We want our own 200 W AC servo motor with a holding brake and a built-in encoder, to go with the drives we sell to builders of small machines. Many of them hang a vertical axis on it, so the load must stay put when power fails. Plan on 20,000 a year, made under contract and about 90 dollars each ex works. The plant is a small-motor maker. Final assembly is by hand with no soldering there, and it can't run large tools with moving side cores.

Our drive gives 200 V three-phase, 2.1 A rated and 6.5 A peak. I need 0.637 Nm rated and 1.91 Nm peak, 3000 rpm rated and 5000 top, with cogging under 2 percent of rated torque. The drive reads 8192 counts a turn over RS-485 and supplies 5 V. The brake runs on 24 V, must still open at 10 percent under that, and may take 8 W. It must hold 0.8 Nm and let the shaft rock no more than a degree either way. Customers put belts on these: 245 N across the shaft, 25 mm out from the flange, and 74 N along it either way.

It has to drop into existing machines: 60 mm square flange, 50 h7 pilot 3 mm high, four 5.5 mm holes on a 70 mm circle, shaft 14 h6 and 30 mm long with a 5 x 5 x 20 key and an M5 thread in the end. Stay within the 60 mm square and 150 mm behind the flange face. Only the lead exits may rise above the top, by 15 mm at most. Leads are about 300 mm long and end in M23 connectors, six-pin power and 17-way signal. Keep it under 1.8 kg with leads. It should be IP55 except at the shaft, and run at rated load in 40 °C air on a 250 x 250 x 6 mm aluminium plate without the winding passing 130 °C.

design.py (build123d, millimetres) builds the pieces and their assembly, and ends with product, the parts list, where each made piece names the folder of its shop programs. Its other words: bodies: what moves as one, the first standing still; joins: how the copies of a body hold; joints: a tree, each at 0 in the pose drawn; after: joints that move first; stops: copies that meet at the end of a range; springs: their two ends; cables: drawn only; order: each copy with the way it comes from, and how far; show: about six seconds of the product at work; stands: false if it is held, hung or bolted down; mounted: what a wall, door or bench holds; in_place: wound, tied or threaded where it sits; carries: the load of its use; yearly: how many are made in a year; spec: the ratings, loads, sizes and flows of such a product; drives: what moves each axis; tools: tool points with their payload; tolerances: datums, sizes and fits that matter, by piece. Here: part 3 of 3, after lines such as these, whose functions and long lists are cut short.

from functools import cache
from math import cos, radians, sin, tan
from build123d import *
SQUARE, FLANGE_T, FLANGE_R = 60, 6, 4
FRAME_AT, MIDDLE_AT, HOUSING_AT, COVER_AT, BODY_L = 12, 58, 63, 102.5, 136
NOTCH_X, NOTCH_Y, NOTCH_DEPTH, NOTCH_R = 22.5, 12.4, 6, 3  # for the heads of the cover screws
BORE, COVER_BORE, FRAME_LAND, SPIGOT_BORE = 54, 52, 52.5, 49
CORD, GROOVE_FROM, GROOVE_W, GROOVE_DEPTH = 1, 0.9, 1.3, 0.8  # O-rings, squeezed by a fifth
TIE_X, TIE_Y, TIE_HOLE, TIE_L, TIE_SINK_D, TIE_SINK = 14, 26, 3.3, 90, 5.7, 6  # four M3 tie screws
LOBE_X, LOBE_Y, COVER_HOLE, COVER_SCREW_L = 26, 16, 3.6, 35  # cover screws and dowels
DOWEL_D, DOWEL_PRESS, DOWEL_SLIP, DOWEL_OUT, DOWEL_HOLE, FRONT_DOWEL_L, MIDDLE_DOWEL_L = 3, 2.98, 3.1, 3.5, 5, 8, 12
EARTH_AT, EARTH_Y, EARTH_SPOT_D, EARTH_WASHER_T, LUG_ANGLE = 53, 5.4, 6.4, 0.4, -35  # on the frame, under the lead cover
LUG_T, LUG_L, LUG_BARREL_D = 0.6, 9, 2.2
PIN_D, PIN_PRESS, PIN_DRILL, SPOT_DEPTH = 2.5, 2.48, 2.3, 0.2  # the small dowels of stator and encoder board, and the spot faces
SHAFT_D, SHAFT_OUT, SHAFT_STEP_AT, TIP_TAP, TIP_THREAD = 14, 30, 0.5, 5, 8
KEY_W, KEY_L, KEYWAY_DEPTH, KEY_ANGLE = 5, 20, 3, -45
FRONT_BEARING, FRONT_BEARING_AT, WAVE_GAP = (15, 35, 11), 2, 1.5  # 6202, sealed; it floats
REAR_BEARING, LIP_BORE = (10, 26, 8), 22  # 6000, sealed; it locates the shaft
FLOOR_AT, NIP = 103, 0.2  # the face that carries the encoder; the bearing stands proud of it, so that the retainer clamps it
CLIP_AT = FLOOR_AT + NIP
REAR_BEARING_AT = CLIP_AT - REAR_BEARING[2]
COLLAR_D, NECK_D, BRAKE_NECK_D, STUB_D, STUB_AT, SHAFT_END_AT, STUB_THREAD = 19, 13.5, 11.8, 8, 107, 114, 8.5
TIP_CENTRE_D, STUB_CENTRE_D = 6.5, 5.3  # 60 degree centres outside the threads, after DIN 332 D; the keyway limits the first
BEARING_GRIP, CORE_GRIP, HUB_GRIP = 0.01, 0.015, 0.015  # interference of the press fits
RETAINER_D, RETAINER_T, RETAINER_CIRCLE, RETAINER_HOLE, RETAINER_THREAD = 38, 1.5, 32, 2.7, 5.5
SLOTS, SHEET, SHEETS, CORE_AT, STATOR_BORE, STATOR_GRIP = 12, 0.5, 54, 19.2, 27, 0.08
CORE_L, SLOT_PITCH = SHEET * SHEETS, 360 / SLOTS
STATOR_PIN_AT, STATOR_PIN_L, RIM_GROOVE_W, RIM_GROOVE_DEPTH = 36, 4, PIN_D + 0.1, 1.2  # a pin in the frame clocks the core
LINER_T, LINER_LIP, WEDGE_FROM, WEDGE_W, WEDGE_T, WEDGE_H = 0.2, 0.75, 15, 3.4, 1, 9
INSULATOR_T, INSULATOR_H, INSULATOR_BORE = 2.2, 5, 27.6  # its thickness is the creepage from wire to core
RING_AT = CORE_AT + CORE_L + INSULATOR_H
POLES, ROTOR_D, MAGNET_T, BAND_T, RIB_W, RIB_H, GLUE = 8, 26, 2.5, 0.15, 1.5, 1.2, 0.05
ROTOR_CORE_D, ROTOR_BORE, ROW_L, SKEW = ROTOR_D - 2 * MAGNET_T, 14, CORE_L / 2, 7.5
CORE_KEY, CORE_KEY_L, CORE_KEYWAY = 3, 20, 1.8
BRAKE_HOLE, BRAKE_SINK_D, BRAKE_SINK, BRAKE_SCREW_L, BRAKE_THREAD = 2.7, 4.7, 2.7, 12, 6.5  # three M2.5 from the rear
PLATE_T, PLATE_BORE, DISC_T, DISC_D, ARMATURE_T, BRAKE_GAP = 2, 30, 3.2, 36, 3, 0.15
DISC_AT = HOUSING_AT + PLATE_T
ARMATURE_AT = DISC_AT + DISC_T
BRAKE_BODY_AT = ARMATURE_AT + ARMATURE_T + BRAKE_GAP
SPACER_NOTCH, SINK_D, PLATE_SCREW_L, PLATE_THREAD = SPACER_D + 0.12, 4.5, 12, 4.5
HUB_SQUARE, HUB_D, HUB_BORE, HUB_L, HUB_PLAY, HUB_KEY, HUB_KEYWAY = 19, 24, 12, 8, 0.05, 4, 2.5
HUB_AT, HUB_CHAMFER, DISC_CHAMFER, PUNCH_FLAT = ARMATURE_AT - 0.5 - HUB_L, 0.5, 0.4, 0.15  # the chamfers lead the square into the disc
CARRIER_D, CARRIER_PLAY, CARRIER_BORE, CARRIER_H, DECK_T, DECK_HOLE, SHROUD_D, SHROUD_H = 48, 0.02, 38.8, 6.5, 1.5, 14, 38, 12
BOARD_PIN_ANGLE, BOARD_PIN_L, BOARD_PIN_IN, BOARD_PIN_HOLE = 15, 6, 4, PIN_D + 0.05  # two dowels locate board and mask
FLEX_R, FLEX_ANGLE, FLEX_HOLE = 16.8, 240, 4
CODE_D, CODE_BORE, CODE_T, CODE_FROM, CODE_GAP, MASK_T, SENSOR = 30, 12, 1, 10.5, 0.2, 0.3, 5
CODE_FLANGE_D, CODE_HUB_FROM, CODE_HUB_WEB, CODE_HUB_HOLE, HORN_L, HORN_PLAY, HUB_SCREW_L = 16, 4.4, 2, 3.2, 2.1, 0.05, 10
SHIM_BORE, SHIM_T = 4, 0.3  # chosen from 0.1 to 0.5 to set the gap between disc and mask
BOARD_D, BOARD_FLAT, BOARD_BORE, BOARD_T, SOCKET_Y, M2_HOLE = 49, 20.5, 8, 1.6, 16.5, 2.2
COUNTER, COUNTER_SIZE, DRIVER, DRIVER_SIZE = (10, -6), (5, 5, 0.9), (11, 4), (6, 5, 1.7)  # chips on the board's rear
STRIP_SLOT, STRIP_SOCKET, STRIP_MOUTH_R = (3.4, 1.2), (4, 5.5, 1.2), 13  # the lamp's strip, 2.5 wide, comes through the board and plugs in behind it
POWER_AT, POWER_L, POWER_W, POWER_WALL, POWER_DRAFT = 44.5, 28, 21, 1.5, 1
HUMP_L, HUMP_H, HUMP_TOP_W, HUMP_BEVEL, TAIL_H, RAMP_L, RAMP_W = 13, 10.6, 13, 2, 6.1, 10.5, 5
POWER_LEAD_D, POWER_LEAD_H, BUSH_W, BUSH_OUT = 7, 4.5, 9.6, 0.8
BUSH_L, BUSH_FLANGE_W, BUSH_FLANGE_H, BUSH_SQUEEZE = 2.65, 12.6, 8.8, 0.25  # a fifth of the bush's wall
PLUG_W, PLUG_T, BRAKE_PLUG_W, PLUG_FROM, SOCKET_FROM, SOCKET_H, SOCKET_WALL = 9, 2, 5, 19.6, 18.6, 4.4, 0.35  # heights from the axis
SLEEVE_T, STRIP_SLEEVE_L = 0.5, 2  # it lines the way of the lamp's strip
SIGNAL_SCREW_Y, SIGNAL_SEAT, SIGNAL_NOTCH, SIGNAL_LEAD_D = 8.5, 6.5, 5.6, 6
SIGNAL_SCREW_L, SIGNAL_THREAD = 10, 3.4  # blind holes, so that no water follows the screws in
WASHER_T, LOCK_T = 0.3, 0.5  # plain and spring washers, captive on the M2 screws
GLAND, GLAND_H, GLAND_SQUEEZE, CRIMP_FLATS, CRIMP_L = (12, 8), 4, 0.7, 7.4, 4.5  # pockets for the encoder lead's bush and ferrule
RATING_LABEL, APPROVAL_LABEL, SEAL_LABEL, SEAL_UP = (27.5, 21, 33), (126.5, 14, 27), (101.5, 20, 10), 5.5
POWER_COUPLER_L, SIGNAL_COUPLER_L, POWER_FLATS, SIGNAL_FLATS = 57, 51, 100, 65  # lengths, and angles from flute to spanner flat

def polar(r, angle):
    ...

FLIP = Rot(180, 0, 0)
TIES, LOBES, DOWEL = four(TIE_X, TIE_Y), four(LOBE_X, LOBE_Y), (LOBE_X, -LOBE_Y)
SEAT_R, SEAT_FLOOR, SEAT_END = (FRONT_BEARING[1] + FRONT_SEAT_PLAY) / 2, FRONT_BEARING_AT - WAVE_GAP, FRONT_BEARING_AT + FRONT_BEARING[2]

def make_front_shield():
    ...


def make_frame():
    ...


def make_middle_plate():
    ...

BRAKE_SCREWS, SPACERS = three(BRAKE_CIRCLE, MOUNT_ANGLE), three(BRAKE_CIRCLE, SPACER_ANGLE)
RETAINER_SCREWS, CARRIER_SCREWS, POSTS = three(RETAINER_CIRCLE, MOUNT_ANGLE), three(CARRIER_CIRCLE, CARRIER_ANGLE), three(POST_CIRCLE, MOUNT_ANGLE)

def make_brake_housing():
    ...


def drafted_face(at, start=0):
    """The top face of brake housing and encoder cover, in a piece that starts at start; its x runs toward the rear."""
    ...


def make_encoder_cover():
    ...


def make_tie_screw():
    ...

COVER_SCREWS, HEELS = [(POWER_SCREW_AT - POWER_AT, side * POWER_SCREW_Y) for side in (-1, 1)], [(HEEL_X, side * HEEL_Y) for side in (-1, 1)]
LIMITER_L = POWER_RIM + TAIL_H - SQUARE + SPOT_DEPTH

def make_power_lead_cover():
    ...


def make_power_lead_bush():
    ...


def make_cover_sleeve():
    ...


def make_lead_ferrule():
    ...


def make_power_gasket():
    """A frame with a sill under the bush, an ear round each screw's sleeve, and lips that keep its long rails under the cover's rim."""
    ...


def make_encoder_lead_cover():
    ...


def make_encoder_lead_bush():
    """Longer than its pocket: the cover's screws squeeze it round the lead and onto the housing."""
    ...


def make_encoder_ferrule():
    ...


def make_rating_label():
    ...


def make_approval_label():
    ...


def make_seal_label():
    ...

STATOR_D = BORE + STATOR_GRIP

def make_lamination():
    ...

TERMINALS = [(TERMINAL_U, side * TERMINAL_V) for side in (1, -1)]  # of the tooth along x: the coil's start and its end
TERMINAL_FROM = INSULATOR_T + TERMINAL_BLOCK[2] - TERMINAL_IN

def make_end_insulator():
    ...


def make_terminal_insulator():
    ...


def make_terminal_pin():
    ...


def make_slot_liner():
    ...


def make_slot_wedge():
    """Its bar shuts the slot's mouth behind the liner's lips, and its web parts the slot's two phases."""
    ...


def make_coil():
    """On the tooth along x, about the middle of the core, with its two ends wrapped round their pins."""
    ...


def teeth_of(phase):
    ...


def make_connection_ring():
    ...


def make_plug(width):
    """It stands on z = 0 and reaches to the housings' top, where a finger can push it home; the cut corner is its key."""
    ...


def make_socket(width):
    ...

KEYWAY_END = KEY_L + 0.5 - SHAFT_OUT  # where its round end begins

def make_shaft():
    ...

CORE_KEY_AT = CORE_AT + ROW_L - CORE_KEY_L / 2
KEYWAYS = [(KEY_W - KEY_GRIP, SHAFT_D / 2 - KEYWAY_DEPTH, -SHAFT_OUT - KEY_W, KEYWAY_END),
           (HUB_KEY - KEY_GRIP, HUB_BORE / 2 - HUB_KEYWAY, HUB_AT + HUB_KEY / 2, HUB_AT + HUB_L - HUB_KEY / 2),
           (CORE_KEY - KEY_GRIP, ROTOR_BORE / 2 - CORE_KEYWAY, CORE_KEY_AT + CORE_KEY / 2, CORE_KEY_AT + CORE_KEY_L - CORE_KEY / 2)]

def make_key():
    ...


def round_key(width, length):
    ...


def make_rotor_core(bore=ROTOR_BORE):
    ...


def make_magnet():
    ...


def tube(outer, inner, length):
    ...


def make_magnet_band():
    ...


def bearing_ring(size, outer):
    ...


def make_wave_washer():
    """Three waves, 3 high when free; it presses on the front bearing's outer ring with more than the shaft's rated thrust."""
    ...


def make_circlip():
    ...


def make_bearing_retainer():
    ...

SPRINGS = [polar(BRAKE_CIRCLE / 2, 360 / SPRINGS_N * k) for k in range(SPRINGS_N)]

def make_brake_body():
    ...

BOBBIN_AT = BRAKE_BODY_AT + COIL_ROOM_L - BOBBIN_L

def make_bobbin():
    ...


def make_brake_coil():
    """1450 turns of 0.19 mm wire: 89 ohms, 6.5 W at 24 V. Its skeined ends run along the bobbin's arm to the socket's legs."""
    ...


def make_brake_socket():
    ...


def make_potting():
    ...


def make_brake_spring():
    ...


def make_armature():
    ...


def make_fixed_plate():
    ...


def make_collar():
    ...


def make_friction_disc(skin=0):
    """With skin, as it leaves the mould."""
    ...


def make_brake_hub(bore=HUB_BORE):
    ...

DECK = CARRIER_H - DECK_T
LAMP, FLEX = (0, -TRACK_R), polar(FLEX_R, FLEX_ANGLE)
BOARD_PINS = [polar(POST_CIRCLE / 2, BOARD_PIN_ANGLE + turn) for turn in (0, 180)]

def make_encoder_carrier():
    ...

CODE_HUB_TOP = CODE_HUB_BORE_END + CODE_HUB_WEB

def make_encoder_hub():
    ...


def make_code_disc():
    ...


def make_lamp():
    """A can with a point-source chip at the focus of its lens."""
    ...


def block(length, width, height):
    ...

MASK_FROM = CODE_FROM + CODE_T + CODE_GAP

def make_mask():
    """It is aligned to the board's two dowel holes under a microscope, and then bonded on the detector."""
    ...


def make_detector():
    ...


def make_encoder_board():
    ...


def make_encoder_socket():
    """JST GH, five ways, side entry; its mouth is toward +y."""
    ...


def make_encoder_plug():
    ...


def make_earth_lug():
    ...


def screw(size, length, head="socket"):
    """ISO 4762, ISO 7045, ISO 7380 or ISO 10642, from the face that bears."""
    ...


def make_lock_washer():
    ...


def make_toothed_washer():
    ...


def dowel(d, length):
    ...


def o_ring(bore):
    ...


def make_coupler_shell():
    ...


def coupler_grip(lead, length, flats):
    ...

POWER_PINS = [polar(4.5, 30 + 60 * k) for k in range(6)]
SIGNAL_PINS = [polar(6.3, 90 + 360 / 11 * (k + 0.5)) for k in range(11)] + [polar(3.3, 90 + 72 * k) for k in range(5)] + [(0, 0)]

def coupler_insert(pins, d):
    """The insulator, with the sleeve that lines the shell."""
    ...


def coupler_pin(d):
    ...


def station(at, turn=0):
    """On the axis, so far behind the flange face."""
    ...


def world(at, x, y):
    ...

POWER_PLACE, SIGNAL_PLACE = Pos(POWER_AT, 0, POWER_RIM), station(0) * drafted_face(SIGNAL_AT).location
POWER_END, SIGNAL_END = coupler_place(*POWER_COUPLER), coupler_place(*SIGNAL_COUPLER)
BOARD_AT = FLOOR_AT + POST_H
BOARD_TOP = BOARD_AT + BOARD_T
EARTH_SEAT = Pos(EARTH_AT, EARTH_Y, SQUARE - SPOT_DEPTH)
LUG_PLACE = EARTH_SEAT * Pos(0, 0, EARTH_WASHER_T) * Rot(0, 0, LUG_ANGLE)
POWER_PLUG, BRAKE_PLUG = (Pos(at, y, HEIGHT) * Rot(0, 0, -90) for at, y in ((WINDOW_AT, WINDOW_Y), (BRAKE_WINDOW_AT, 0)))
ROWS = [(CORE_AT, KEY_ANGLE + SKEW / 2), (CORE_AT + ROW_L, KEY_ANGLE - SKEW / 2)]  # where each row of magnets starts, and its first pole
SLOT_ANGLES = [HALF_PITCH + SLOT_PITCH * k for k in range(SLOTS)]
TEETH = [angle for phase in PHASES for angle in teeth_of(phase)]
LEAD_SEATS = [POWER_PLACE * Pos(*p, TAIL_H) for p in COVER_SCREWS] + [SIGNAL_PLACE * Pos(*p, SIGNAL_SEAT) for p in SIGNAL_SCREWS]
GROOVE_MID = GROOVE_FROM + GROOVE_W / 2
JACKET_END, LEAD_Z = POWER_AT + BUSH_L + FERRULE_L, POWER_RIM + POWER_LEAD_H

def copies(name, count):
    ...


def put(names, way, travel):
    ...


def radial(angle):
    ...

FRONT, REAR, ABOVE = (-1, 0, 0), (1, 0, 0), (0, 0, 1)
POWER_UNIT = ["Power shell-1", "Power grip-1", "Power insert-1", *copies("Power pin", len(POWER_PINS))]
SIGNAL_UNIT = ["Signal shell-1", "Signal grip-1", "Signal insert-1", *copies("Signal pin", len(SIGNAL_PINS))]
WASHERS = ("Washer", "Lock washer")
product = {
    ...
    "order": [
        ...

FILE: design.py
        {"group": "lead cover", "steps": [{"put": copies("Cover sleeve", 2)}, put("Power lead cover-1", ABOVE, 15)]},  # it is moulded round its sleeves
        {"put": ["Brake housing-1"]}, put("@brake", FRONT, 40), put(copies("Brake screw", 3), REAR, 20), put("Cover O-ring-1", REAR, 10),
        put(["Rear bearing inner-1", "Rear bearing outer-1"], REAR, 25), put("Bearing retainer-1", REAR, 15), put(copies("Retainer screw", 3), REAR, 20),
        # The shaft is in its rear bearing before the hub meets the disc, in plain view; a centre holds its tip while the stator goes over the magnets
        put("@rotor", FRONT, 60), put("Circlip-1", REAR, 15), put("@middle", FRONT, 100), put("@frame", FRONT, 100),
        put(["Front bearing inner-1", "Front bearing outer-1"], FRONT, 50), put("@front", FRONT, 50), put(copies("Tie screw", 4), REAR, 100),
        put("@lamp", REAR, 20), put(copies("Carrier screw", 3), REAR, 25), put("@disc", REAR, 15), put("Hub screw-1", REAR, 15), put("@board", REAR, 15), put(copies("Board screw", 3), REAR, 15),
        put("Encoder plug-1", ABOVE, 10), put("@cover", REAR, 35), put(copies("Cover screw", 4), REAR, 45),
        put("Power gasket-1", ABOVE, 10), put(["Power plug-1", "Brake plug-1"], ABOVE, 15), *[put(f"{name}-1", ABOVE, 10) for name in ("Toothed washer", "Earth lug", "Earth washer", "Earth screw")],
        put("Power lead bush-1", ABOVE, 15), put("Lead ferrule-1", ABOVE, 15), put("@lead cover", ABOVE, 15), *[put(copies(name, 2), ABOVE, 15) for name in (*WASHERS, "Power lead screw")],
        # Pin, key, flat and dowels set the commutation within 2 degrees. At the final test direct current locks the rotor, and the encoder stores the rest
        put(POWER_UNIT, ABOVE, 40), put(SIGNAL_UNIT, ABOVE, 40),
        put(["Rating label-1", "Approval label-1"], ABOVE, 5), put("Seal label-1", (0, -1, 0), 5),
        put("Key-1", radial(KEY_ANGLE), 10),  # packed loose; the customer presses it in when fitting the hub
    ],
    "show": [
        {"move": {"brake": BRAKE_GAP}, "seconds": 0.4}, {"move": {"shaft": 720}, "seconds": 2.2}, {"move": {"shaft": 540}, "seconds": 0.8},
        {"move": {"shaft": 630}, "seconds": 0.6}, {"move": {"shaft": 0}, "seconds": 1.8}, {"move": {"brake": 0}, "seconds": 0.4},
    ],
    "tolerances": {  # rotor cores and brake hub are 0.003 to 0.019 tight on the shaft; the stator core is never under the frame's nominal bore
        "Shaft": {"datums": [[0, (STUB_D + STUB_CENTRE_D) / 4, SHAFT_END_AT], [-(FRONT_BEARING[0] + BEARING_GRIP) / 2, 0, (FRONT_BEARING_AT + SEAT_END) / 2],
                             [-(REAR_BEARING[0] + BEARING_GRIP) / 2, 0, (REAR_BEARING_AT + CLIP_AT) / 2]],
                  "features": [{"at": [-(ROTOR_BORE + CORE_GRIP) / 2, 0, CORE_AT + ROW_L], "size": "js5"},
                               {"at": [-(HUB_BORE + HUB_GRIP) / 2, 0, HUB_AT + HUB_L / 2], "size": "js5"}]},
        "Rotor core": {"features": [{"at": [-ROTOR_BORE / 2, 0, ROW_L / 2], "size": "H5"}]},
        "Brake hub": {"features": [{"at": [-HUB_BORE / 2, 0, HUB_L / 2], "size": "H5"}]},
        "Lamination": {"features": [{"at": [0, -STATOR_D / 2, SHEET / 2], "size": [-STATOR_GRIP, 0]}]},
    },
    "stands": False,
    "mounted": ["Front shield-1"],
    "carries": [{"on": ["Shaft-1"], "newtons": 245}],
    "spec": {
        "grams": 1600, "volts": 200, "watts": 200, "ip": 55,  # the shaft's opening is excepted, as there is no oil seal
        "mates": [["Front shield-1", "PCD 70"], ["Shaft-1", "M5"]],
        "loads": [{"on": "Shaft-1", "newtons": 245, "way": [0, 0, -1], "at": world(-25, 0, 0)}, {"on": "Shaft-1", "newtons": 74, "way": REAR, "at": world(-SHAFT_OUT, 0, 0)},
                  {"joint": "shaft", "newton_metres": 1.91}],
    },
}

if __name__ == "__main__":
    lamination, liner, wedge, coil, terminal = make_lamination(), make_slot_liner(), make_slot_wedge(), make_coil(), make_terminal_pin()
    core, magnet, spring, collar = make_rotor_core(), make_magnet(), make_brake_spring(), make_collar()
    tie_screw, cover_screw, brake_screw = make_tie_screw(), screw(3, COVER_SCREW_L), screw(2.5, BRAKE_SCREW_L)
    plate_screw, retainer_screw, carrier_screw, board_screw = screw(2, PLATE_SCREW_L, "sunk"), screw(2.5, 6, "pan"), screw(2, 12), screw(2, 6, "pan")
    washer, seal = tube(5, M2_HOLE, WASHER_T), o_ring(BORE - 2 * CORD)
    lock_washer = make_lock_washer()
    shell, power_pin, signal_pin = make_coupler_shell(), coupler_pin(2), coupler_pin(1)
    middle = CORE_AT + CORE_L / 2
    assembly = Compound(children=[
        station(0) * make_front_shield(),  # Front shield-1
        station(FRAME_AT) * make_frame(),  # Frame-1
        station(MIDDLE_AT) * make_middle_plate(),  # Middle plate-1
        station(HOUSING_AT) * make_brake_housing(),  # Brake housing-1
        station(COVER_AT) * make_encoder_cover(),  # Encoder cover-1
        *[station(at) * seal for at in (FRAME_AT + GROOVE_MID, MIDDLE_AT - GROOVE_MID, HOUSING_AT + GROOVE_MID)],  # Housing O-ring
        station(COVER_AT + GROOVE_MID) * o_ring(COVER_BORE - 2 * CORD),  # Cover O-ring-1
        station(FRAME_AT + DOWEL_OUT - FRONT_DOWEL_L) * Pos(*DOWEL) * dowel(DOWEL_D, FRONT_DOWEL_L),  # Front dowel-1
        station(MIDDLE_AT - DOWEL_OUT) * Pos(*DOWEL) * dowel(DOWEL_D, MIDDLE_DOWEL_L),  # Middle dowel-1
        *[station(COVER_AT - TIE_SINK) * Pos(*p) * tie_screw for p in TIES],  # Tie screw
        *[station(BODY_L - NOTCH_DEPTH) * Pos(*p) * cover_screw for p in LOBES],  # Cover screw
        EARTH_SEAT * make_toothed_washer(),  # Toothed washer-1
        LUG_PLACE * make_earth_lug(),  # Earth lug-1
        LUG_PLACE * Pos(0, 0, LUG_T) * tube(6, 3.2, EARTH_WASHER_T),  # Earth washer-1

        LUG_PLACE * Pos(0, 0, LUG_T + EARTH_WASHER_T) * screw(3, 5, "pan"),  # Earth screw-1
        Pos(STATOR_PIN_AT, 0, SQUARE - STATOR_PIN_L) * dowel(PIN_D, STATOR_PIN_L),  # Stator pin-1
        *[station(CORE_AT + SHEET * k) * lamination for k in range(SHEETS)],  # Lamination
        station(CORE_AT) * FLIP * make_end_insulator(),  # End insulator-1
        station(CORE_AT + CORE_L) * make_terminal_insulator(),  # Terminal insulator-1
        *[station(CORE_AT + CORE_L + TERMINAL_FROM, angle) * Pos(*p) * terminal for angle in TEETH for p in TERMINALS],  # Terminal pin
        *[station(CORE_AT - INSULATOR_T, angle) * liner for angle in SLOT_ANGLES],  # Slot liner
        *[station(middle, angle) * Pos(WEDGE_FROM, 0) * Rot(0, 90, 0) * wedge for angle in SLOT_ANGLES],  # Slot wedge
        *[station(middle, angle) * coil for angle in teeth_of("U")],  # Coil U
        *[station(middle, angle) * coil for angle in teeth_of("V")],  # Coil V
        *[station(middle, angle) * coil for angle in teeth_of("W")],  # Coil W
        station(RING_AT) * make_connection_ring(),  # Connection ring-1
        POWER_PLUG * Pos(0, 0, SOCKET_FROM) * make_socket(PLUG_W),  # Power socket-1
        POWER_PLUG * Pos(0, 0, PLUG_FROM) * make_plug(PLUG_W),  # Power plug-1
        station(0, KEY_ANGLE) * make_shaft(),  # Shaft-1
        station(KEYWAY_END - KEY_L, KEY_ANGLE) * Pos(KEYWAYS[0][1], 0) * make_key(),  # Key-1
        station(CORE_KEY_AT, KEY_ANGLE) * Pos(KEYWAYS[2][1], 0) * round_key(CORE_KEY, CORE_KEY_L),  # Core key-1
        station(CORE_AT, KEY_ANGLE) * core,  # Rotor core-1
        station(CORE_AT + CORE_L, KEY_ANGLE) * FLIP * core,  # Rotor core-2
        *[station(at, angle + 360 / POLES * k) * magnet for at, angle in ROWS for k in range(POLES)],  # Magnet
        station(CORE_AT) * make_magnet_band(),  # Magnet band-1
        station(FRONT_BEARING_AT) * bearing_ring(FRONT_BEARING, False),  # Front bearing inner-1
        station(FRONT_BEARING_AT) * bearing_ring(FRONT_BEARING, True),  # Front bearing outer-1
        station(SEAT_FLOOR - 0.05) * make_wave_washer(),  # Wave washer-1
        station(REAR_BEARING_AT) * bearing_ring(REAR_BEARING, False),  # Rear bearing inner-1
        station(REAR_BEARING_AT) * bearing_ring(REAR_BEARING, True),  # Rear bearing outer-1
        station(CLIP_AT) * make_circlip(),  # Circlip-1
        station(CLIP_AT) * make_bearing_retainer(),  # Bearing retainer-1
        *[station(CLIP_AT + RETAINER_T) * Pos(*p) * retainer_screw for p in RETAINER_SCREWS],  # Retainer screw
        station(HUB_AT, KEY_ANGLE) * Pos(KEYWAYS[1][1], 0) * round_key(HUB_KEY, HUB_L),  # Hub key-1
        station(HUB_AT, KEY_ANGLE) * make_brake_hub(),  # Brake hub-1
        station(DISC_AT, KEY_ANGLE) * make_friction_disc(),  # Friction disc-1
        station(HOUSING_AT) * make_fixed_plate(),  # Fixed plate-1
        station(ARMATURE_AT) * make_armature(),  # Armature-1
        station(BRAKE_BODY_AT) * make_brake_body(),  # Brake body-1
        station(BOBBIN_AT) * make_bobbin(),  # Bobbin-1
        station(BOBBIN_AT) * make_brake_coil(),  # Brake coil-1
        station(BOBBIN_AT) * make_potting(),  # Potting-1
        BRAKE_PLUG * Pos(0, 0, SOCKET_FROM) * make_brake_socket(),  # Brake socket-1
        BRAKE_PLUG * Pos(0, 0, PLUG_FROM) * make_plug(BRAKE_PLUG_W),  # Brake plug-1
        *[station(BRAKE_BODY_AT - BRAKE_GAP) * Pos(*p) * spring for p in SPRINGS],  # Brake spring
        *[station(DISC_AT) * Pos(*p) * collar for p in SPACERS],  # Collar
        *[station(HOUSING_AT) * Pos(*p) * FLIP * plate_screw for p in SPACERS],  # Plate screw
        *[station(FLOOR_AT - BRAKE_SINK) * Pos(*p) * brake_screw for p in BRAKE_SCREWS],  # Brake screw
        station(FLOOR_AT) * make_encoder_carrier(),  # Encoder carrier-1
        *[station(FLOOR_AT + CARRIER_H) * Pos(*p) * carrier_screw for p in CARRIER_SCREWS],  # Carrier screw
        *[station(BOARD_AT - BOARD_PIN_IN) * Pos(*p) * dowel(PIN_D, BOARD_PIN_L) for p in BOARD_PINS],  # Board pin
        station(FLOOR_AT + DECK) * Pos(*LAMP) * make_lamp(),  # Lamp-1
        station(FLOOR_AT + DECK) * Pos(*FLEX) * tube(FLEX_HOLE, FLEX_HOLE - 2 * SLEEVE_T, STRIP_SLEEVE_L),  # Strip sleeve-1
        station(SHAFT_END_AT) * tube(STUB_D - 0.2, SHIM_BORE, SHIM_T),  # Shim-1
        station(FLOOR_AT, KEY_ANGLE) * make_encoder_hub(),  # Encoder hub-1
        station(FLOOR_AT + CODE_FROM) * make_code_disc(),  # Code disc-1
        station(FLOOR_AT + CODE_HUB_TOP) * screw(3, HUB_SCREW_L, "button"),  # Hub screw-1
        station(FLOOR_AT + MASK_FROM) * Pos(*LAMP) * make_mask(),  # Mask-1
        station(FLOOR_AT + MASK_FROM + MASK_T) * Pos(*LAMP) * make_detector(),  # Detector-1
        station(BOARD_AT) * make_encoder_board(),  # Encoder board-1
        *[station(BOARD_TOP) * Pos(*p) * board_screw for p in POSTS],  # Board screw
        station(BOARD_TOP) * Pos(0, SOCKET_Y) * make_encoder_socket(),  # Encoder socket-1
        station(BOARD_TOP + 0.65) * Pos(0, SOCKET_Y + 1.45) * make_encoder_plug(),  # Encoder plug-1
        station(BOARD_TOP) * Pos(*polar(STRIP_MOUTH_R - STRIP_SOCKET[0] / 2, FLEX_ANGLE)) * Rot(0, 0, FLEX_ANGLE) * block(*STRIP_SOCKET),  # Lamp socket-1
        station(BOARD_TOP) * Pos(*COUNTER) * block(*COUNTER_SIZE),  # Counter-1
        station(BOARD_TOP) * Pos(*DRIVER) * block(*DRIVER_SIZE),  # Line driver-1
        Pos(POWER_AT, 0, SQUARE) * make_power_gasket(),  # Power gasket-1
        POWER_PLACE * Plane.YZ.location * make_power_lead_bush(),  # Power lead bush-1
        Plane.YZ.offset(POWER_AT + BUSH_L).location * Pos(0, LEAD_Z) * make_lead_ferrule(),  # Lead ferrule-1
        POWER_PLACE * make_power_lead_cover(),  # Power lead cover-1
        *[POWER_PLACE * Pos(*p, TAIL_H - LIMITER_L) * make_cover_sleeve() for p in COVER_SCREWS],  # Cover sleeve
        SIGNAL_PLACE * Pos(0, 0, -GLAND_SQUEEZE / 2) * make_encoder_lead_bush(),  # Encoder lead bush-1
        SIGNAL_PLACE * Pos(0, 0, GLAND_H) * make_encoder_ferrule(),  # Encoder ferrule-1
        SIGNAL_PLACE * make_encoder_lead_cover(),  # Encoder lead cover-1
        *[seat * washer for seat in LEAD_SEATS],  # Washer
        *[seat * Pos(0, 0, WASHER_T) * lock_washer for seat in LEAD_SEATS],  # Lock washer
        *[seat * Pos(0, 0, WASHER_T + LOCK_T) * screw(2, 12) for seat in LEAD_SEATS[:2]],  # Power lead screw
        *[seat * Pos(0, 0, WASHER_T + LOCK_T) * screw(2, SIGNAL_SCREW_L) for seat in LEAD_SEATS[2:]],  # Encoder lead screw
        Pos(RATING_LABEL[0], 0, SQUARE) * make_rating_label(),  # Rating label-1
        station(0) * drafted_face(APPROVAL_LABEL[0]).location * make_approval_label(),  # Approval label-1
        station(0, 90) * drafted_face(SEAL_LABEL[0]).location * Pos(0, SEAL_UP) * make_seal_label(),  # Seal label-1
        POWER_END * shell,  # Power shell-1
        POWER_END * coupler_grip(POWER_LEAD_D, POWER_COUPLER_L, POWER_FLATS),  # Power grip-1
        POWER_END * coupler_insert(POWER_PINS, 2),  # Power insert-1
        *[POWER_END * Pos(*p) * power_pin for p in POWER_PINS],  # Power pin
        SIGNAL_END * shell,  # Signal shell-1
        SIGNAL_END * coupler_grip(SIGNAL_LEAD_D, SIGNAL_COUPLER_L, SIGNAL_FLATS),  # Signal grip-1
        SIGNAL_END * coupler_insert(SIGNAL_PINS, 1),  # Signal insert-1
        *[SIGNAL_END * Pos(*p) * signal_pin for p in SIGNAL_PINS],  # Signal pin
    ])
